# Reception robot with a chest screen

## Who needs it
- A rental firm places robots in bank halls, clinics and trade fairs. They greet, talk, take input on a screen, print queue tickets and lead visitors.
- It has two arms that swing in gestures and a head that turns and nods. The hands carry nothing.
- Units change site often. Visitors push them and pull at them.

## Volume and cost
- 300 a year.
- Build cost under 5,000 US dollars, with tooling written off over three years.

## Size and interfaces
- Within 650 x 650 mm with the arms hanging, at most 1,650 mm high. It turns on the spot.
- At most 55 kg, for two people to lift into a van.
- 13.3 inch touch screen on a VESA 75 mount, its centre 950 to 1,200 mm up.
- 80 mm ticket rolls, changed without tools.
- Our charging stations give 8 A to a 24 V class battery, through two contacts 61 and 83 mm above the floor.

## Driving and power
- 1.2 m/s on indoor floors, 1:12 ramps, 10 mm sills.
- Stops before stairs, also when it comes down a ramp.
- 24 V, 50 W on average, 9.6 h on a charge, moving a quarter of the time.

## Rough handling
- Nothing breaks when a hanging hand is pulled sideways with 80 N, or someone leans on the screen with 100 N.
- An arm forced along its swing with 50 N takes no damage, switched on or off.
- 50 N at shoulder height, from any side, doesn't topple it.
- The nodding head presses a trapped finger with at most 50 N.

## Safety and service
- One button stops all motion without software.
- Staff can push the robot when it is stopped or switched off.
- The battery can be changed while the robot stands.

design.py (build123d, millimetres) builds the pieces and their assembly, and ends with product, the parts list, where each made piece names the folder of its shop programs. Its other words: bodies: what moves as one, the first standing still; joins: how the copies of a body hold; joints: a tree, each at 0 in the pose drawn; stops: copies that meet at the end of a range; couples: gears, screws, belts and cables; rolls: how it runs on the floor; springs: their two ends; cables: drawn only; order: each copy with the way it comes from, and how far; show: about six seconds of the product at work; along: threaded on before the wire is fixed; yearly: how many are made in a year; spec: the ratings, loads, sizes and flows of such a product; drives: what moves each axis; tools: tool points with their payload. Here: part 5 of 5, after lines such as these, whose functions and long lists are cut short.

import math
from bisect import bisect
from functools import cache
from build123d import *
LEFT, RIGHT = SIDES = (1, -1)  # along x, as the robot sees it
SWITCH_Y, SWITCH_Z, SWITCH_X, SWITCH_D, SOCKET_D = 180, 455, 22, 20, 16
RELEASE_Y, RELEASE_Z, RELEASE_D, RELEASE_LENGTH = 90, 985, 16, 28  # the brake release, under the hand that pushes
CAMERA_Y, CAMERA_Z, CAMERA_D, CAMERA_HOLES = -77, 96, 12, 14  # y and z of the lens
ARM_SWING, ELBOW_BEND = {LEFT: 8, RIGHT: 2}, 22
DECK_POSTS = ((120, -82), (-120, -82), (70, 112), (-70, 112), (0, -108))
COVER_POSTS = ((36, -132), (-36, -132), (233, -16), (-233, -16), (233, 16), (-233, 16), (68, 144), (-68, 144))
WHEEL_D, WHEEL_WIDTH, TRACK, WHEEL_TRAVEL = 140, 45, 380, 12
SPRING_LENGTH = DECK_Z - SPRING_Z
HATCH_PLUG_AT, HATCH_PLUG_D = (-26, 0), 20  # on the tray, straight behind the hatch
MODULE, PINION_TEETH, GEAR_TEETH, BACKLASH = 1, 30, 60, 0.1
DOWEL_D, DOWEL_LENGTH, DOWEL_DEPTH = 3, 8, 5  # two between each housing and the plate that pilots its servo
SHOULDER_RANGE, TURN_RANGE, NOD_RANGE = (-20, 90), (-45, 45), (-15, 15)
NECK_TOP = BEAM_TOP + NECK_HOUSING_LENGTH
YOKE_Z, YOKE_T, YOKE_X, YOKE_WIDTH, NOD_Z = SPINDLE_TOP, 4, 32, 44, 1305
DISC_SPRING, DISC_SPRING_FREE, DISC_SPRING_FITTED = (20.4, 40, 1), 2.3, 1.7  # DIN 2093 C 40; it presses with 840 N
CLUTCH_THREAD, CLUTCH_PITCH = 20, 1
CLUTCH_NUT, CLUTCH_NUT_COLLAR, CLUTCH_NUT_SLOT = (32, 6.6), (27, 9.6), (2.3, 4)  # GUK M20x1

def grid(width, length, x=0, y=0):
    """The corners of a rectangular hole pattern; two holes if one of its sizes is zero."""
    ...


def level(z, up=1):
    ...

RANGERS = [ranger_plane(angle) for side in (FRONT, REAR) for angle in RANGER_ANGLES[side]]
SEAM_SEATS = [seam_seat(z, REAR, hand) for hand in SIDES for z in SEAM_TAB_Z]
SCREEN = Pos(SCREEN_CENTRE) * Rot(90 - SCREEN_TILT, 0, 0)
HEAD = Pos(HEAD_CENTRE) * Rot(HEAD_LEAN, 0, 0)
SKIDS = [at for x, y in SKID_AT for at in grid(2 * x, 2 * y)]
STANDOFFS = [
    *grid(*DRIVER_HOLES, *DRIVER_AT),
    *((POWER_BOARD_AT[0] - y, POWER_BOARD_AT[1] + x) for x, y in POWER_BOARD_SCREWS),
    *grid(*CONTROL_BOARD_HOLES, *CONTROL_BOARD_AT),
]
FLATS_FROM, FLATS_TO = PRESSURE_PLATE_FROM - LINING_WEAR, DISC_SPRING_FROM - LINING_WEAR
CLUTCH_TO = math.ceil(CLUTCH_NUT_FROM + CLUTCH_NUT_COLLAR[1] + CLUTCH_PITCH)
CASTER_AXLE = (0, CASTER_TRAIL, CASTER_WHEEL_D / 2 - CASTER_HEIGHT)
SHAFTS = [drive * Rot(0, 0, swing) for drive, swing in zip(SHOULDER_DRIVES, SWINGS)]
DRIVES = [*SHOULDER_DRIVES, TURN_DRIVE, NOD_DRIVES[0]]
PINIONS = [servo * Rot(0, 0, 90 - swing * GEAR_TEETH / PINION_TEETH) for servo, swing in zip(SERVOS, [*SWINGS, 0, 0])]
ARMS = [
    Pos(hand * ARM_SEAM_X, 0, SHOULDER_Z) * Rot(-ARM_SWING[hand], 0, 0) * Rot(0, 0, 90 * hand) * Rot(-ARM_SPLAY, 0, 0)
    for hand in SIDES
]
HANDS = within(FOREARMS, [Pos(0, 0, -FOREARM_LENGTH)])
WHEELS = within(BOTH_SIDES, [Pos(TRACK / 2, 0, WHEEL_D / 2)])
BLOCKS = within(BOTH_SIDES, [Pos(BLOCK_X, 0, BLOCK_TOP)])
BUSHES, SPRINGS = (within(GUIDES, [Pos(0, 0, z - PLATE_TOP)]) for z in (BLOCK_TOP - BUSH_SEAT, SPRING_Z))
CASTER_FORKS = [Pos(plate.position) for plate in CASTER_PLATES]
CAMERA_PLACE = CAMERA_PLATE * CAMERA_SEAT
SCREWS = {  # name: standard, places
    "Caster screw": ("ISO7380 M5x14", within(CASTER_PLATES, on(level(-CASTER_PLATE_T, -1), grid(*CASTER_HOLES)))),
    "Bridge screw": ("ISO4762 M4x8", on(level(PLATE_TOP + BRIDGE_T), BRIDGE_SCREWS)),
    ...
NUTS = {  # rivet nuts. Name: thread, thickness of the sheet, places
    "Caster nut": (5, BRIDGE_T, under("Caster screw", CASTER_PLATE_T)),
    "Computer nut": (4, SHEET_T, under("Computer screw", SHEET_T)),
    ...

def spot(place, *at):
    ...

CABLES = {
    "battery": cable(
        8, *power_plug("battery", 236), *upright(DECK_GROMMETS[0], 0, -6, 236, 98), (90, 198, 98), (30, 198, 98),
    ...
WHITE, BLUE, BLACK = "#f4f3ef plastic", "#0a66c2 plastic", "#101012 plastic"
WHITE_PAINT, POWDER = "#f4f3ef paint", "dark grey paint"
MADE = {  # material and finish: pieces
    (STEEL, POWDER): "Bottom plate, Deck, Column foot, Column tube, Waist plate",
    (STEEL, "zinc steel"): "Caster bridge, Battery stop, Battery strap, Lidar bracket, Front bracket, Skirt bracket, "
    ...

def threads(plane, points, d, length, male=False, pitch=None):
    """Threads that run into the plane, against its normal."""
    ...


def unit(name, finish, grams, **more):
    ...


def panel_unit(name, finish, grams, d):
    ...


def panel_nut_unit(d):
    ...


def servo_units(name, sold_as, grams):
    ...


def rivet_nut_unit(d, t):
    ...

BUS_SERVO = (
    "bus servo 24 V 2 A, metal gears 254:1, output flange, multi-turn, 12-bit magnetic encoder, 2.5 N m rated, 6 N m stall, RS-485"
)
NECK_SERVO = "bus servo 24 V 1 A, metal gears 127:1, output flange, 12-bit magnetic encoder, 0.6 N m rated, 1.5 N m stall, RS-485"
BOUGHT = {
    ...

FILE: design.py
    "Fan": unit("fan 60 x 15, 12 V 1.5 W", BLACK, 35),
    "Power switch": panel_unit("round rocker switch 20 mm, 24 V 6 A", BLACK, 8, SWITCH_D),
    "Switch nut": panel_nut_unit(SWITCH_D),
    "Charge socket": panel_unit("panel socket GX16, 3 poles, 30 V 10 A", "chrome", 12, SOCKET_D),
    "Socket nut": panel_nut_unit(SOCKET_D),
    "Hatch plug": panel_unit("keyed panel connector GX20 with its plug, 5 poles, 30 V 10 A", "chrome", 40, HATCH_PLUG_D),
    "Hatch plug nut": panel_nut_unit(HATCH_PLUG_D),
    "Stop button": panel_unit("emergency stop button 22 mm, latching, 2 NC contacts on a plug, 24 V 3 A", "red plastic", 45, 22),
    "Stop button nut": panel_nut_unit(22),
    "Brake release button": panel_unit("push button 16 mm, momentary, 2 NO contacts on a plug, 24 V 3 A", BLACK, 14, RELEASE_D),
    "Brake release nut": panel_nut_unit(RELEASE_D),
    "Microphone bar": unit("linear array of 4 microphones, USB 5 V", "green plastic", 10),
    "Touch display": unit("touch display 13.3 inch, 1920 x 1080, 12 V 7 W, with driver board", "#7418f0 plastic", 620),
    "Camera": unit("wide-angle camera 8 MP, USB 5 V 1 W", BLACK, 12, threads=threads(level(0, -1), grid(CAMERA_HOLES, 0), 2, 6)),
    **servo_units("Servo", BUS_SERVO, 150),
    **servo_units("Neck servo", NECK_SERVO, 120),
    **{f"Shoulder bearing {ring}": {"bought": "BEARING 6001"} for ring in ("inner", "outer")},
    **{f"Neck bearing {ring}": {"bought": "BEARING 6805"} for ring in ("inner", "outer")},
    **{
        f"{place} bearing {ring}": unit("flanged ball bearing F688-2RS, 8 x 16 x 5", "steel", 2)
        for place in ("Nod", "Pinion")
        for ring in ("inner", "outer")
    },
    "Clutch lining": unit("friction disc 50 x 32.2 x 2.5, resin bonded, asbestos-free, friction 0.35 dry", "#4a4038 plastic", 5.5),
    "Clutch spring": unit(
        f"disc spring DIN 2093 C 40, 40 x 20.4 x 1, {DISC_SPRING_FREE} mm free, 840 N at {DISC_SPRING_FITTED} mm", "blackened steel", 7.3
    ),
    "Clutch nut": unit(
        "slotted lock nut GUK M20x1 with nylon insert",
        "zinc steel",
        26,
        threads=threads(level(CLUTCH_NUT_COLLAR[1]), [(0, 0)], CLUTCH_THREAD, CLUTCH_NUT_COLLAR[1], False, CLUTCH_PITCH),
    ),
    "Gear pin": unit("coiled spring pin ISO 8750, 4 x 26", "steel", 1.6),
    "Turn gear pin": unit("coiled spring pin ISO 8750, 4 x 12", "steel", 0.7),
    "Housing dowel": {"bought": f"ISO2338 {DOWEL_D}x{DOWEL_LENGTH}"},
    "Stop pin": unit("hardened dowel pin ISO 8734, 6 x 14", "steel", 3.1),
    "Fan nut": {"bought": "ISO10511 M3"},
    "Terminal nut": {"bought": "ISO4032 M3"},
    **{name: rivet_nut_unit(d, t) for name, (d, t, _) in NUTS.items()},
    **{name: {"bought": standard} for name, (standard, _) in SCREWS.items()},
}
BOUGHT["Seam screw"]["finish"] = WHITE_PAINT
BOUGHT["Servo plate screw"]["bought"] += " with thread lock"  # a dry patch: they take the stop's blows, and lie behind the clutch
PIECES = {
    name: {"folder": name.lower().replace(" ", "_"), "material": material, "finish": finish}
    for (material, finish), names in MADE.items()
    for name in names.split(", ")
} | BOUGHT
CLUTCH_THREAD_LENGTH = CLUTCH_TO - FLATS_TO - 1.5 * CLUTCH_PITCH
PIECES["Clutch hub"]["threads"] = threads(level(CLUTCH_TO), [(0, 0)], CLUTCH_THREAD, CLUTCH_THREAD_LENGTH, True, CLUTCH_PITCH)


# ---------------------------------------------------------------- Bodies, joints and joins


def some(name, count, lot=1):
    """The copies of one lot, where each lot has count copies."""
    return [f"{name}-{(lot - 1) * count + k + 1}" for k in range(count)]


def each(number, *names):
    return [f"{name}-{number}" for name in names]


def hinge(name, parent, child, place, axis=None, **more):
    return {
        "name": name, "type": "hinge", "on": parent, "moves": child, "at": place.position,
        "axis": axis or Plane(place).z_dir, **more
    }


HANDED = ((1, "left"), (2, "right"))
SEAM_TABS = [tab for n in (1, 2) for tab in each(n, "Hem tab", "Lower seam tab", "Upper seam tab")]
GEARED = (  # joint, the body that carries its servo, its gear
    ("left shoulder", "frame", "Shoulder gear-1"),
    ("right shoulder", "frame", "Shoulder gear-2"),
    ("head turn", "frame", "Turn gear-1"),
    ("head nod", "neck", "Nod gear-1"),
)
MOTORS = [each(n, name, f"{name} shaft") for name in ("Servo", "Neck servo") for n in (1, 2)]
BODIES = {
    "frame": ["Bottom plate-1"],
    "neck": [
        *(*each(1, "Neck spindle", "Neck spacer", "Turn gear", "Neck cover", "Neck yoke"), *some("Turn gear pin", 2)),
        *("Stop pin-3", "Neck servo-2", *some("Servo screw", 4, 4), *some("Yoke screw", 4), *some("Neck cover screw", 2)),
        *(*some("Neck bearing inner", 2), *some("Nod bearing outer", 2)),
    ],
    "head": [
        *each(1, "Head frame", "Nod gear", "Camera plate", "Camera", "Helmet front", "Helmet rear"),
        *(*each(1, "Visor", "Face mask", "Eye board"), "Stop pin-4", *some("Pivot screw", 6), *some("Pivot nut", 3)),
        *(c for name in ("Nod pivot", "Nod bearing inner", "Eye lens", "Ear ring", "Ear cap") for c in some(name, 2)),
        *(*some("Camera screw", 2), *some("Eye board screw", 2), *some("Camera plate screw", 4), *some("Head frame nut", 4)),
        *(c for name in ("Ear clip", "Helmet insert", "Helmet nut", "Front helmet screw", "Rear helmet screw") for c in some(name, 4)),
    ],
}
# The ranges of the geared joints are the controller's; each pin meets its slot's end a few degrees further on
JOINTS = [
    hinge("head turn", "frame", "neck", Pos(0, 0, NECK_TOP), range=TURN_RANGE),
    hinge("head nod", "neck", "head", Pos(0, 0, NOD_Z), (1, 0, 0), range=NOD_RANGE),
]
for (n, side), hand, shaft, wheel, block in zip(HANDED, SIDES, SHAFTS, WHEELS, BLOCKS):
    BODIES[f"{side} arm"] = [
        *each(n, "Shoulder shaft", "Shoulder spacer", "Clutch hub", "Gear pin", "Stop pin", "Arm hub", "Arm cross screw"),
        # the clutch holds more than the drive's peak, so gear and arm move as one until a visitor forces the arm
        *each(n, "Shoulder gear", "Clutch bush", "Pressure plate", "Clutch spring", "Clutch nut"),
        *some("Clutch lining", 2, n),
        *each(n, "Upper arm outer", "Upper arm inner", "Forearm outer", "Forearm inner"),
        *(f"{side.title()} arm bar-1", f"{side.title()} hand-1", *some("Arm bar screw", 4, n)),
        *(c for name in ("Shoulder bearing inner", "Wrist screw", "Upper arm screw", "Forearm screw") for c in some(name, 2, n)),
    ]
    BODIES[f"{side} axle"] = [
        *(*each(n, "Axle block", "Axle cap", "Hub stator"), *some("Axle screw", 4, n)),
        *(*some("Guide bush", 2, n), *some("Spring seat", 2, n)),
    ]
    BODIES[f"{side} wheel"] = each(n, "Hub rotor", "Tyre")
    JOINTS += [
        hinge(
            f"{side} shoulder", "frame", f"{side} arm", shaft, (-1, 0, 0), range=[end - ARM_SWING[hand] for end in SHOULDER_RANGE]
        ),
        hinge(f"{side} suspension", "frame", f"{side} axle", block, type="slide", range=(-WHEEL_TRAVEL, WHEEL_TRAVEL)),
        hinge(f"{side} wheel", f"{side} axle", f"{side} wheel", wheel, (1, 0, 0)),
    ]
for n, ((joint, carrier, _), pinion) in enumerate(zip(GEARED, PINIONS), 1):
    outer_bearing = each(n, "Pinion bearing inner") if "shoulder" in joint else []
    BODIES[f"{joint} pinion"] = [MOTORS[n - 1][1], f"Pinion-{n}", *some("Pinion screw", 4, n), *outer_bearing]
    JOINTS.append(
        hinge(f"{joint} pinion", carrier, f"{joint} pinion", pinion, next(j["axis"] for j in JOINTS if j["name"] == joint))
    )
for n, fork in enumerate(CASTER_FORKS, 1):
    BODIES |= {f"caster fork {n}": [f"Caster fork-{n}"], f"caster wheel {n}": [f"Caster wheel-{n}"]}
    JOINTS += [
        hinge(f"caster swivel {n}", "frame", f"caster fork {n}", fork),
        hinge(f"caster roll {n}", f"caster fork {n}", f"caster wheel {n}", fork * Pos(CASTER_AXLE), (1, 0, 0)),
    ]


def joined(how, host, *guests):
    return [[guest, host, how] for guest in guests]


JOINS = [
    # MIG fillets
    *joined("weld", "Column foot-1", *some("Column tube", 2)),
    *joined("weld", "Waist plate-1", *some("Column tube", 2)),
    # self-clinching parts: the sheet flows into their groove
    *joined("press", "Deck-1", *some("Clinch nut", 4), *some("Standoff", len(STANDOFFS))),
    # rivet nuts: a puller folds the shank up behind the sheet
    *(join for n in (1, 2, 3, 4) for join in joined("crimp", f"Caster bridge-{n}", *some("Caster nut", 4, n))),
    *(join for n in (1, 2) for join in joined("crimp", f"Skirt bracket-{n + 2}", *some("Skirt nut", 2, n))),
    *(join for n in (1, 2) for join in joined("crimp", f"Column tube-{n}", *some("Bracket nut", 4, n), f"Lower back nut-{n}")),
    *(join for n in (1, 2, 3, 4) for join in joined("crimp", f"Column tube-{1 + n % 2}", *each(n, "Beam nut", "Tray nut"))),
    *joined("crimp", "Computer tray-1", *some("Computer nut", 8)),
    *joined("crimp", "Head frame-1", *some("Helmet nut", 4), *some("Head frame nut", 4), *some("Pivot nut", 3)),
    *(join for n in (1, 2) for join in joined("crimp", f"Servo plate-{n}", *some("Stay nut", 2, n))),
    *joined("crimp", "Shoulder beam-1", *some("Upper back nut", 2)),
    # pins, bushes, and one ring of each bearing: a light press fit, drawn at its nominal size
    *joined("press", "Turn gear-1", "Stop pin-3", *some("Turn gear pin", 2)),
    *joined("press", "Nod gear-1", "Stop pin-4"),
    *joined("press", "Neck housing-1", *some("Housing dowel", 2, 3)),
    *joined("press", "Neck yoke-1", *some("Nod bearing outer", 2)),
    *joined("press", "Neck spindle-1", *some("Neck bearing inner", 2)),
    *([f"Pinion bearing outer-{n}", f"Pinion stay-{n}", "press"] for n in (1, 2)),
    *(join for n in (1, 2) for join in joined("press", f"Shoulder shaft-{n}", *some("Shoulder bearing inner", 2, n))),
    *(join for n in (1, 2) for join in joined("press", f"Shoulder housing-{n}", *some("Housing dowel", 2, n))),
    *(join for n in (1, 2) for join in joined("press", f"Clutch hub-{n}", *each(n, "Gear pin", "Stop pin"))),
    *(join for n in (1, 2) for join in joined("press", f"Axle block-{n}", *some("Guide bush", 2, n))),
    # the other ring slides, so that no pressing force passes the balls, and is set with removable retaining compound
    *joined("glue", "Neck housing-1", *some("Neck bearing outer", 2)),
    *(join for n in (1, 2) for join in joined("glue", f"Shoulder housing-{n}", *some("Shoulder bearing outer", 2, n))),

    *([f"Nod bearing inner-{n}", f"Nod pivot-{n}", "glue"] for n in (1, 2)),
    *([f"Pinion bearing inner-{n}", f"Pinion-{n}", "glue"] for n in (1, 2)),
    # knurled inserts are melted in
    *joined("press", "Contact carrier-1", *some("Carrier insert", 4)),
    *joined("press", "Lower front block-1", *some("Skirt insert", 2, 1)),
    *joined("press", "Upper front block-1", *some("Skirt insert", 2, 2)),
    *([f"Hem insert-{n}", f"Hem tab-{n}", "press"] for n in (1, 2)),
    *([f"Seam insert-{n}", tab, "press"] for n, tab in enumerate(SEAM_TABS, 1)),
    *joined("press", "Torso front-1", *some("Chest insert", 8)),
    *joined("press", "Screen case-1", *some("Screen insert", 4)),
    *joined("press", "Helmet front-1", *some("Helmet insert", 4)),
    # acrylic adhesive in the shells; tape, not glue, under stops, pads, clamps, trim, visor and glass
    *joined("glue", "Bottom plate-1", *some("Droop stop", 4)),
    *([f"Battery pad-{n}", f"Battery strap-{n}", "glue"] for n in (1, 2)),
    *joined("glue", "Base cover front-1", *some("Range finder", 3), "LED strip-1"),
    *([f"Bumper strip-{n}", f"Base cover {half}-1", "glue"] for n, half in ((1, "front"), (2, "rear"))),
    *joined("glue", "Base cover rear-1", "Contact carrier-1", "Range finder-4", "Range finder-5", "Dock receiver-1", "LED strip-2"),
    *joined("glue", "Computer tray-1", *some("Cable clamp", 2)),
    *joined("glue", "Skirt front-1", *each(1, "Lower front block", "Upper front block", "Apron frame", "Sonar bezel")),
    *joined("glue", "Apron frame-1", *some("Frame magnet", 4)),
    *joined("glue", "Apron panel-1", *some("Panel magnet", 4)),
    *joined("glue", "Skirt front-1", *SEAM_TABS),
    *joined("glue", "Skirt front-1", "Apron bead-1"),
    *joined("glue", "Skirt rear-1", *each(1, "Lower rear block", "Upper rear block", "Hatch frame", "Rear bead")),
    *joined("glue", "Sonar bezel-1", "Sonar-1"),
    *([f"Hip band {half}-1", f"Skirt {half}-1", "glue"] for half in ("front", "rear")),
    *([f"Waist band {half}-1", f"Torso {half}-1", "glue"] for half in ("front", "rear")),
    *joined("glue", "Collar-1", "Microphone bar-1"),
    *joined("glue", "Torso rear-1", "Collar roll-1"),
    *joined("glue", "Torso front-1", "Left collar tip-1", "Right collar tip-1"),
    *joined("glue", "Screen bezel-1", "Touch display-1", "Screen case-1"),
    *joined("glue", "Helmet front-1", "Visor-1", "Face mask-1"),
    *joined("glue", "Face mask-1", *some("Eye lens", 2)),
    *(join for n in (1, 2) for join in joined("glue", f"Ear cap-{n}", f"Ear ring-{n}", *some("Ear clip", 2, n))),
    # what comes off by hand: the apron panel, once it is rocked, at about 15 N, an ear at about 40 N
    *([f"Panel magnet-{n}", f"Frame magnet-{n}", "magnet"] for n in (1, 2, 3, 4)),
    *(join for half in ("front", "rear") for join in joined("snap", f"Helmet {half}-1", *some("Ear clip", 4))),
]


# ---------------------------------------------------------------- Order of assembly

ABOVE, BELOW, AHEAD, BEHIND = Vector(0, 0, 1), Vector(0, 0, -1), Vector(0, -1, 0), Vector(0, 1, 0)
OUTWARD = (Vector(1, 0, 0), Vector(-1, 0, 0))
FACE_WAY, SCREEN_WAY = -Plane(HEAD).y_dir, Plane(SCREEN).z_dir


def put(names, way=None, travel=40):
    step = {"put": [names] if isinstance(names, str) else names}
    return step if way is None else step | {"from": way, "travel": travel}


def screw_in(name, lots=1, lot=1):
    """One lot of the screws of that name, along their own axis."""
    standard, places = SCREWS[name]
    count = len(places) // lots
    return put(some(name, count, lot), Plane(places[(lot - 1) * count]).z_dir, float(standard.split("x")[1]) + 45)


def nut_on(name, lots=1, lot=1):
    places = NUTS[name][2]
    count = len(places) // lots
    return put(some(name, count, lot), Plane(places[(lot - 1) * count]).z_dir, 20)


def group(name, way, travel, *steps):
    return [{"group": name, "steps": list(steps)}, put(f"@{name}", way, travel)]


def bearing(name, n, way):
    return put(each(n, f"{name} bearing outer", f"{name} bearing inner"), way, 70)


def servo_steps(n, way=None):
    axis = Plane(DRIVES[n - 1]).z_dir
    return [
        way or put(MOTORS[n - 1], -axis),
        screw_in("Servo screw", 4, n),
        put(f"Pinion-{n}", axis, 25),
        screw_in("Pinion screw", 4, n),
    ]


def caster_steps(n):
    return [put(each(n, "Caster plate", "Caster fork", "Caster wheel"), BELOW, 80), screw_in("Caster screw", 4, n)]


def guide_steps(n):
    """Both posts go in with their block, which sets their pitch within the pilots' play while they are tightened."""
    return group(
        f"block {n}", ABOVE, 140,
        put(f"Axle block-{n}"), put(some("Guide bush", 2, n), ABOVE, 60), put(some("Guide post", 2, n), ABOVE, 90),
    )  # fmt: skip


def wheel_steps(n):
    wheel = each(n, "Hub stator", "Hub rotor", "Tyre")
    return [put(wheel, BELOW, 150), put(f"Axle cap-{n}", BELOW, 70), screw_in("Axle screw", 2, n)]


def shoulder_steps(n):
    out = OUTWARD[n - 1]
    return group(
        f"shoulder drive {n}", BELOW, 90,
        put(f"Shoulder housing-{n}"),
        put(some("Housing dowel", 2, n), -out),
        *group(
            f"shoulder shaft {n}", -out, 90,
            put(f"Shoulder shaft-{n}"),
            bearing("Shoulder", 2 * n, -out), put(f"Shoulder spacer-{n}", -out, 70), bearing("Shoulder", 2 * n - 1, -out),
        ),
        *group(f"servo plate {n}", -out, 40, put(f"Servo plate-{n}"), nut_on("Stay nut", 2, n)),
        screw_in("Servo plate screw", 2, n),
        *servo_steps(n),
        *group(f"clutch hub {n}", -out, 40, put(f"Clutch hub-{n}"), put(f"Stop pin-{n}", out)),
        put(f"Gear pin-{n}", Plane(SHAFTS[n - 1]).y_dir),
        put(f"Clutch bush-{n}", -out),
        put(f"Clutch lining-{2 * n - 1}", -out), put(f"Shoulder gear-{n}", -out), put(f"Clutch lining-{2 * n}", -out),
        put(f"Pressure plate-{n}", -out), put(f"Clutch spring-{n}", -out),
        put(f"Clutch nut-{n}", -out),  # with the gear held, it is tightened until a torque wrench slips the shaft at 12 N m
        *group(f"pinion stay {n}", -out, 40, put(f"Pinion stay-{n}"), bearing("Pinion", n, -out)),
        screw_in("Stay screw", 2, n),
    )  # fmt: skip


def arm_steps(n, side):
    out, inward = OUTWARD[n - 1], Plane(ARMS[n - 1]).y_dir
    return group(
        f"{side} arm", out, 40,
        put(f"{side.title()} arm bar-1"),
        put(f"Arm hub-{n}", -out),
        screw_in("Arm bar screw", 2, n),
        put(f"{side.title()} hand-1", -inward),
        screw_in("Wrist screw", 2, n),
        put(f"Upper arm outer-{n}", -inward),
        put(f"Upper arm inner-{n}", -out, 70),
        screw_in("Upper arm screw", 2, n),
        put(f"Forearm outer-{n}", -inward),
        put(f"Forearm inner-{n}", inward),
        screw_in("Forearm screw", 2, n),
    ) + [screw_in("Arm cross screw", 2, n)]  # fmt: skip


# fmt: off
ORDER = [  # screws in metal go in with medium threadlocker, which no join names
    # chassis
    put("Bottom plate-1"),
    *(step for n in (1, 2, 3, 4) for step in group(f"bridge {n}", ABOVE, 60, put(f"Caster bridge-{n}"), nut_on("Caster nut", 4, n))),
    screw_in("Bridge screw"),
    put(some("Cliff sensor", 4), ABOVE), screw_in("Cliff sensor screw"),
    put("Battery stop-2", ABOVE), screw_in("Battery stop screw", 2, 2),
    put([*some("Deck post", len(DECK_POSTS)), *some("Cover post", len(COVER_POSTS))], ABOVE),
    screw_in("Post screw"), screw_in("Cover post screw"),
    put(some("Tip skid", len(SKIDS)), BELOW), screw_in("Skid screw"),
    put(some("Droop stop", 4), ABOVE),
    *guide_steps(1), *guide_steps(2),
    put(some("Guide washer", 4), BELOW), screw_in("Guide screw"),
    # the blocks sink onto their droop stops; the free springs then end 1.5 over the posts, and the deck's weight closes them
    put(some("Spring seat", 4), ABOVE, 60), put(some("Wheel spring", 4), ABOVE, 60),
    *(step for n in (1, 2) for step in group(f"strap {n}", ABOVE, 140, put(f"Battery strap-{n}"), put(f"Battery pad-{n}", BELOW, 90))),
    screw_in("Strap screw"),
    put("Lidar bracket-1", ABOVE), screw_in("Lidar bracket screw"),
    put("Lidar-1", ABOVE), screw_in("Lidar screw"),
    *group(
        "deck", ABOVE, 90,
        put("Deck-1"),
        put([*some("Clinch nut", 4), *some("Standoff", len(STANDOFFS))], BELOW),
        put(some("Grommet", 3), ABOVE),
        put(some("Bump stop", 2), BELOW), screw_in("Bump stop screw"),
    ),
    screw_in("Deck screw"),
    # from underneath, on the assembly stand
    *(step for n in (1, 2, 3, 4) for step in caster_steps(n)),
    *wheel_steps(1), *wheel_steps(2),
    # on its wheels
    put("Battery-1", BEHIND, 350), put("Battery stop-1", BEHIND, 130), screw_in("Battery stop screw", 2, 1),
    put(each(1, "Motor driver", "Power board", "Control board", "Converter"), ABOVE),
    screw_in("Driver screw"), screw_in("Board screw"), screw_in("Converter screw"),
    # column
    *group(
        "column", ABOVE, 60,
        put("Column foot-1"), put(some("Column tube", 2), ABOVE), put("Waist plate-1", ABOVE, 400),
        nut_on("Bracket nut", 2, 1), nut_on("Bracket nut", 2, 2), nut_on("Beam nut"), nut_on("Tray nut"),
        nut_on("Lower back nut"),
    ),
    screw_in("Column bolt"),
    put("Grommet-4", ABOVE),
    *group("printer", AHEAD, 140, put("Ticket printer-1"), put(some("Printer spacer", 4), ABOVE)), screw_in("Printer screw"),
    *group("speaker", AHEAD, 200, put("Front bracket-1"), put("Speaker-1", AHEAD), screw_in("Speaker screw")),
    put(some("Skirt bracket", 2), ABOVE), screw_in("Skirt bracket screw", 2, 1),
    put("Front bracket-2", AHEAD),
    screw_in("Bracket screw", 2, 1), screw_in("Bracket screw", 2, 2),
    *group(
        "tray", BEHIND, 40,
        put("Computer tray-1"), nut_on("Computer nut"), put(some("Cable clamp", 2), AHEAD),
        put("Hatch plug-1", BEHIND), put("Hatch plug nut-1", AHEAD),
    ),
    screw_in("Tray screw"),
    *(step for n in (1, 2) for step in group(f"computer {n}", BEHIND, 40, put(f"Computer-{n}"), put(f"Antenna-{n}", ABOVE))),
    screw_in("Computer screw"),
    # base covers; the front one goes in over the lidar
    {
        "group": "front base",
        "steps": [
            put("Base cover front-1"),
            *(put(f"Range finder-{n}", -RANGERS[n - 1].z_dir, 20) for n in (1, 2, 3)),
            put("LED strip-1", BELOW),
            put("Bumper strip-1", AHEAD),
        ],
    },
    put("@front base") | {"path": [ABOVE * 27, AHEAD * 300]},
    *group(
        "rear base", BEHIND, 300,
        put("Base cover rear-1"),
        *(put(f"Range finder-{n}", -RANGERS[n - 1].z_dir, 20) for n in (4, 5)),
        put("Dock receiver-1", AHEAD, 20), put("LED strip-2", BELOW), put("Bumper strip-2", BEHIND),
        put("Contact carrier-1", BEHIND), put(some("Carrier insert", 4), BEHIND),
        put(some("Charging strip", 2), BEHIND), screw_in("Strip screw"), screw_in("Terminal screw"),
        put(some("Terminal nut", 2, 1), AHEAD), put(some("Ring lug", 2), AHEAD), put(some("Terminal nut", 2, 2), AHEAD),
    ),
    screw_in("Cover screw"),
    # shoulders and neck
    *group(
        "shoulders", ABOVE, 140,
        put("Shoulder beam-1"), put("Beam grommet-1", ABOVE), nut_on("Upper back nut"),
        *group(
            "neck housing", ABOVE, 40,
            put("Neck housing-1"), put(some("Housing dowel", 2, 3), BELOW), bearing("Neck", 2, BELOW),
            put("Neck spindle-1", ABOVE, 80),  # a sleeve backs the inner ring through the open bore
            put("Neck spacer-1", BELOW, 70), bearing("Neck", 1, BELOW),
        ),
        screw_in("Neck housing screw"),
        *servo_steps(3),
        *group("turn gear", BELOW, 50, put("Turn gear-1"), put("Stop pin-3", ABOVE)),
        put("Turn gear pin-1", AHEAD), put("Turn gear pin-2", BEHIND, 60),
        *shoulder_steps(1), *shoulder_steps(2),
        screw_in("Housing screw"),
    ),
    screw_in("Beam screw"),
    *arm_steps(*HANDED[0]), *arm_steps(*HANDED[1]),
    *group("collar", ABOVE, 140, put("Collar-1"), put("Microphone bar-1", BELOW)),
    screw_in("Collar screw"),
    *group(
        "yoke", ABOVE, 70,
        put("Neck yoke-1"), bearing("Nod", 1, OUTWARD[0]), bearing("Nod", 2, OUTWARD[1]),
        put("Neck cover-1", BELOW), screw_in("Neck cover screw"),
    ),
    screw_in("Yoke screw"),
    *servo_steps(4),
    {  # pivot and gear are screwed to the frame on the bench; it is hooked into its bearing, and the other pivot closes the joint
        "group": "head frame",
        "steps": [
            put("Head frame-1"), nut_on("Helmet nut"), nut_on("Head frame nut"), nut_on("Pivot nut"),
            put("Nod pivot-1", OUTWARD[0]),
            *group("nod gear", OUTWARD[1], 30, put("Nod gear-1"), put("Stop pin-4", OUTWARD[1])),
            screw_in("Pivot screw", 2, 1),
        ],
    },
    put("@head frame") | {"path": [OUTWARD[0] * 9, -FACE_WAY * 130]},
    put("Nod pivot-2", OUTWARD[1]), screw_in("Pivot screw", 2, 2),
    *group("camera", FACE_WAY, 40, put("Camera plate-1"), put("Camera-1", Plane(CAMERA_PLACE).z_dir), screw_in("Camera screw")),
    screw_in("Camera plate screw"),
    # skirt
    *group(
        "front skirt", AHEAD, 320,
        put("Skirt front-1"),
        put(each(1, "Apron frame", "Sonar bezel", "Lower front block", "Upper front block"), BEHIND),
        put(some("Frame magnet", 4), AHEAD),
        put([*some("Skirt insert", 4), "Sonar-1"], BEHIND),
        *(
            step for n, (tab, seat) in enumerate(zip(SEAM_TABS, SEAM_SEATS), 1)
            for step in group(f"seam tab {n}", -seat.z_dir, 40, put(tab), put(f"Seam insert-{n}", seat.z_dir))
        ),
        put(some("Hem insert", 2), BEHIND),
        put("Apron bead-1", AHEAD),
    ),
    screw_in("Front skirt screw"),
    put(some("Side bracket", 2), BEHIND), screw_in("Side bracket screw"), screw_in("Hem screw"),
    *group("apron panel", AHEAD, 40, put("Apron panel-1"), put(some("Panel magnet", 4), BEHIND)),
    *(step for n in (1, 2) for step in group(f"rear bracket {n}", BEHIND, 40, put(f"Skirt bracket-{n + 2}"), nut_on("Skirt nut", 2, n))),
    screw_in("Skirt bracket screw", 2, 2),
    *group(
        "rear skirt", BEHIND, 320,
        put("Skirt rear-1"),
        put(each(1, "Hatch frame", "Lower rear block", "Upper rear block"), AHEAD),
        put("Rear bead-1", BEHIND),
    ),
    *(screw_in("Seam screw", len(SEAM_SEATS), n + 1) for n in range(len(SEAM_SEATS))),
    screw_in("Rear skirt screw"),
    *group(
        "hatch", BEHIND, 80,
        put("Hatch-1"),
        put(each(1, "Power switch", "Charge socket"), BEHIND),
        put(each(1, "Switch nut", "Socket nut", "Fan"), AHEAD), screw_in("Fan screw"), put(some("Fan nut", 4), AHEAD),
    ),
    screw_in("Hatch screw"),
    # torso and screen
    *group(
        "chest", AHEAD, 180,
        put("Torso front-1"), put(some("Chest insert", 8), BEHIND), put("Waist band front-1", AHEAD, 140),
        put(each(1, "Left collar tip", "Right collar tip"), ABOVE),
    ),
    screw_in("Chest screw"),
    *group(
        "screen", SCREEN_WAY, 90,
        put("Screen arm-1"),
        put("VESA plate-1", SCREEN_WAY), screw_in("VESA plate screw"),
        *group("screen case", SCREEN_WAY, 40, put("Screen case-1"), put(some("Screen insert", 4), -SCREEN_WAY)),
        screw_in("Screen screw"),
        put("Floor sensor-1", -SCREEN_WAY), screw_in("Floor sensor screw"),
        *group("display", SCREEN_WAY, 40, put("Screen bezel-1"), put("Touch display-1", -SCREEN_WAY)),
    ),
    screw_in("Screen arm screw"),
    *group(
        "back", BEHIND, 180,
        put("Torso rear-1"),
        put(each(1, "Stop button", "Brake release button"), BEHIND, 60),
        put(each(1, "Stop button nut", "Brake release nut"), AHEAD, 50),
        put("Waist band rear-1", BEHIND, 140), put("Collar roll-1", ABOVE),
    ),
    screw_in("Torso screw"), screw_in("Back screw"),
    put("Hip band front-1", AHEAD, 180), put("Hip band rear-1", BEHIND, 180),
    # helmet
    *group(
        "face", FACE_WAY, 130,
        put("Helmet front-1"),
        put(some("Helmet insert", 4), -FACE_WAY),
        *group(
            "mask", -FACE_WAY, 140,
            put("Face mask-1"), put(some("Eye lens", 2), FACE_WAY),
            put("Eye board-1", -FACE_WAY), screw_in("Eye board screw"),
        ),
        put("Visor-1", FACE_WAY, 80),
    ),
    screw_in("Front helmet screw"),
    put("Helmet rear-1", -FACE_WAY, 130), screw_in("Rear helmet screw"),
    *(
        step for n, way in enumerate(OUTWARD, 1)
        for step in group(f"ear {n}", way, 40, put(f"Ear cap-{n}"), put([*some("Ear clip", 2, n), f"Ear ring-{n}"], -way))
    ),
]
# fmt: on

product = {
    "name": "Reception robot with chest screen",
    "yearly": 300,
    "pieces": PIECES,
    "bodies": BODIES,
    "joins": JOINS,
    "joints": JOINTS,
    "stops": [
        {"joint": f"{side} suspension", "at": at, "between": between}
        for n, side in HANDED
        for at, between in (
            (-WHEEL_TRAVEL, [f"Axle block-{n}", f"Droop stop-{2 * n}"]),
            (WHEEL_TRAVEL, each(n, "Axle block", "Bump stop")),
        )
    ],
    "couples": [
        {"follows": f"{joint} pinion", "drive": joint, "ratio": -GEAR_TEETH / PINION_TEETH, "between": [f"Pinion-{n}", gear]}
        for n, (joint, _, gear) in enumerate(GEARED, 1)
    ],
    "springs": [
        {
            "copy": f"Wheel spring-{k + 1}",
            "from": ["frame", spot(seat, 0, 0, SPRING_LENGTH)],
            "to": [f"{HANDED[k // 2][1]} axle", seat.position],
        }
        for k, seat in enumerate(SPRINGS)
    ],
    "rolls": {
        "along": AHEAD,
        "wheels": [
            *([f"{side} wheel", f"Tyre-{n}"] for n, side in HANDED),
            *([f"caster roll {n}", f"Caster wheel-{n}"] for n in (1, 2, 3, 4)),
        ],
    },
    "drives": [
        # 164 rpm on 140 mm wheels is 1.2 m/s. The brakes hold 86 N against the 39 N of a 1:12 ramp; with 0.1 s to fall in they stop
        # it in 0.52 m, or 0.85 m down the ramp, within the 1.3 m that the floor sensor watches. Backward, over sills and wherever
        # that sensor sees no floor it creeps at 0.3 m/s, and stops in 55 mm of the cliff sensors' 94 mm lead.
        *(
            {"joint": f"{side} wheel", "by": each(n, "Hub stator", "Hub rotor"), "rated": 3, "peak": 8, "speed": 982, "brake": True}
            for n, side in HANDED
        ),
        # the servo's 2.5 and 6 N m through 2:1 at 90%. The clutch lets an arm give way to 31 N at the hand, with 6 N m at the servo.
        # At each start and after an overload the arm runs back to its stop at low current, and the encoder takes its zero there
        *({"joint": f"{side} shoulder", "by": MOTORS[n - 1], "rated": 4.5, "peak": 10, "speed": 60} for n, side in HANDED),
        # the neck servo's 0.6 and 1.5 N m likewise: even stalled, the helmet's edge presses a finger on the collar with only 35 N
        *(
            {"joint": joint, "by": motor, "rated": 1.05, "peak": 2.7, "speed": speed}
            for joint, motor, speed in zip(("head turn", "head nod"), MOTORS[2:], (60, 30))
        ),
    ],
    "tools": [  # the hands only gesture
        {"on": f"{side.title()} hand-1", "at": (hand * Pos(0, 0, -100)).position, "payload_kg": 0}
        for (_, side), hand in zip(HANDED, HANDS)
    ],
    # Rails, all from the power board, each with its own fuse at the battery's plug:
    #   battery   24 V class: 25.2 V, 29.4 V when full, 504 Wh; 41 A when everything peaks, of its protection board's 50 A ("battery").
    #   wheels    24 V 30 A at the peak, 30 A fuse, 30 A relays K2 and K3 in series ("wheel supply").
    #   servos    24 V 6 A, and 0.6 A for the brakes; 10 A fuse, 16 A relays K4 and K5 in series ("servo bus").
    #   services  24 V 4.5 A, 7.5 A fuse, relay K1, which the power switch closes ("switch", "switch loop"): converter ("converter");
    #             behind a further 1.1 A fuse, control board ("control") and stop button.
    #   standby   24 V 0.6 A, 1.1 A fuse ahead of K1: power switch and brake release ("release").
    #   charging  29.4 V 8 A, 10 A fuse, from the strips ("strip plus", "strip minus") or the socket ("socket", "socket loop"),
    #             each through an ideal diode that loses 0.2 W and keeps its contacts dead. The charger's plug bridges the socket's
    #             third pole to ground (a core of "switch" and "switch loop"): the control board then keeps the stop relays open.
    #             Station and cord are fed by the battery's own charger, never by a plain 24 V supply: it limits the current to 8 A
    #             and the voltage to 29.4 V, and starts without sensing the pack, which the diodes hide from it.
    #   12 V      10 A from the converter: 3 A for both computers ("12 V trunk", "12 V link"), and from them display and fan;
    #             4 A for the printer while it prints ("printer supply").
    #   5 V 1 A and 3.3 V on the control board, for its chips and the sensors; 5 V from the interaction computer's USB ports.
    # Stop button ("stop"): one contact feeds the coils of K2 and K4, the other those of K3 and K5. Either cuts all six drives
    #   at once, without software, and lets the wheels' brakes fall in. Releasing it starts nothing: after a reset on the screen
    #   the control board precharges the drives for 0.5 s through K6, which needs both contacts too, and closes the relays if it
    #   finds no voltage between their contacts.
    # Bumper strips: both in one loop, whose current holds relays K7 and K8, one in each of the stop button's two feeds. Pressed
    #   or cut, the loop drops both, without software. It is fed only while the robot moves. The strips' tails pass the covers
    #   and join the cables of the lights; from the control board their cores run on in "control".
    # Brake release button ("release"): while it is held, it feeds both brakes straight from the battery and nothing else, so that
    #   the robot can be pushed when stopped or switched off. The computers shut down with 5% of the charge left for that.
    # Mean draw: 12 V rail 37 W with the converter's loss, control board with sensors and coils 4.5 W, lights dimmed to 2 W,
    #   speaker and printer 1 W; wheels, servos and brakes (held at half voltage) 22 W for a quarter of the time, and switched off
    #   while it waits. That is 50 W, and 9.6 h from 480 Wh.
    # Hub motors, Hall sensors and encoders: motor driver, 15 A a channel ("left hub", "right hub"), which takes its orders from
    #   the control board ("CAN"). Their brakes: its output Q4, by way of the power board ("left brake", "right brake").
    # Servos and their encoders: a driver in each case, on RS-485 ("servo bus", "left servo", "turn servo", "nod servo").
    # Control board: "lidar", "sonar", "ranger 1" to "ranger 5", "cliff 1" to "cliff 4", "dock", "front light", "rear light";
    #   "serial" joins it to the motion computer, "network" that to the interaction computer.
    # Interaction computer: "video", "touch", "camera", "floor sensor", "eyes", "microphones", "speaker", "printer data", "fan".
    "cables": list(CABLES.values()),
    "order": ORDER,
    "show": [
        {"light": True, "seconds": 0.4},
        {"move": {"roll": 400}, "seconds": 1.4},
        {"move": {"head nod": 14, "right shoulder": 75}, "seconds": 1.3},
        {"move": {"head nod": -8, "right shoulder": 40}, "seconds": 0.8},
        {"move": {"head nod": 0, "head turn": 45, "right shoulder": 0, "left shoulder": 65}, "seconds": 1.2},
        {"move": {"head turn": -20, "left shoulder": 0}, "seconds": 1.2},
        {"move": {"head turn": 0, "roll": 0}, "seconds": 1.2},
    ],
    "spec": {
        "size": [550, 580, 1500],
        "grams": 45000,
        "volts": 24,
        "watts": 50,
        "run_hours": 9.6,
        "loads": [
            {"on": "Left hand-1", "newtons": 80, "way": OUTWARD[0], "at": spot(HANDS[0], 0, 0, -40)},
            {"on": "Screen case-1", "newtons": 100, "way": BELOW},
        ],
    },
}
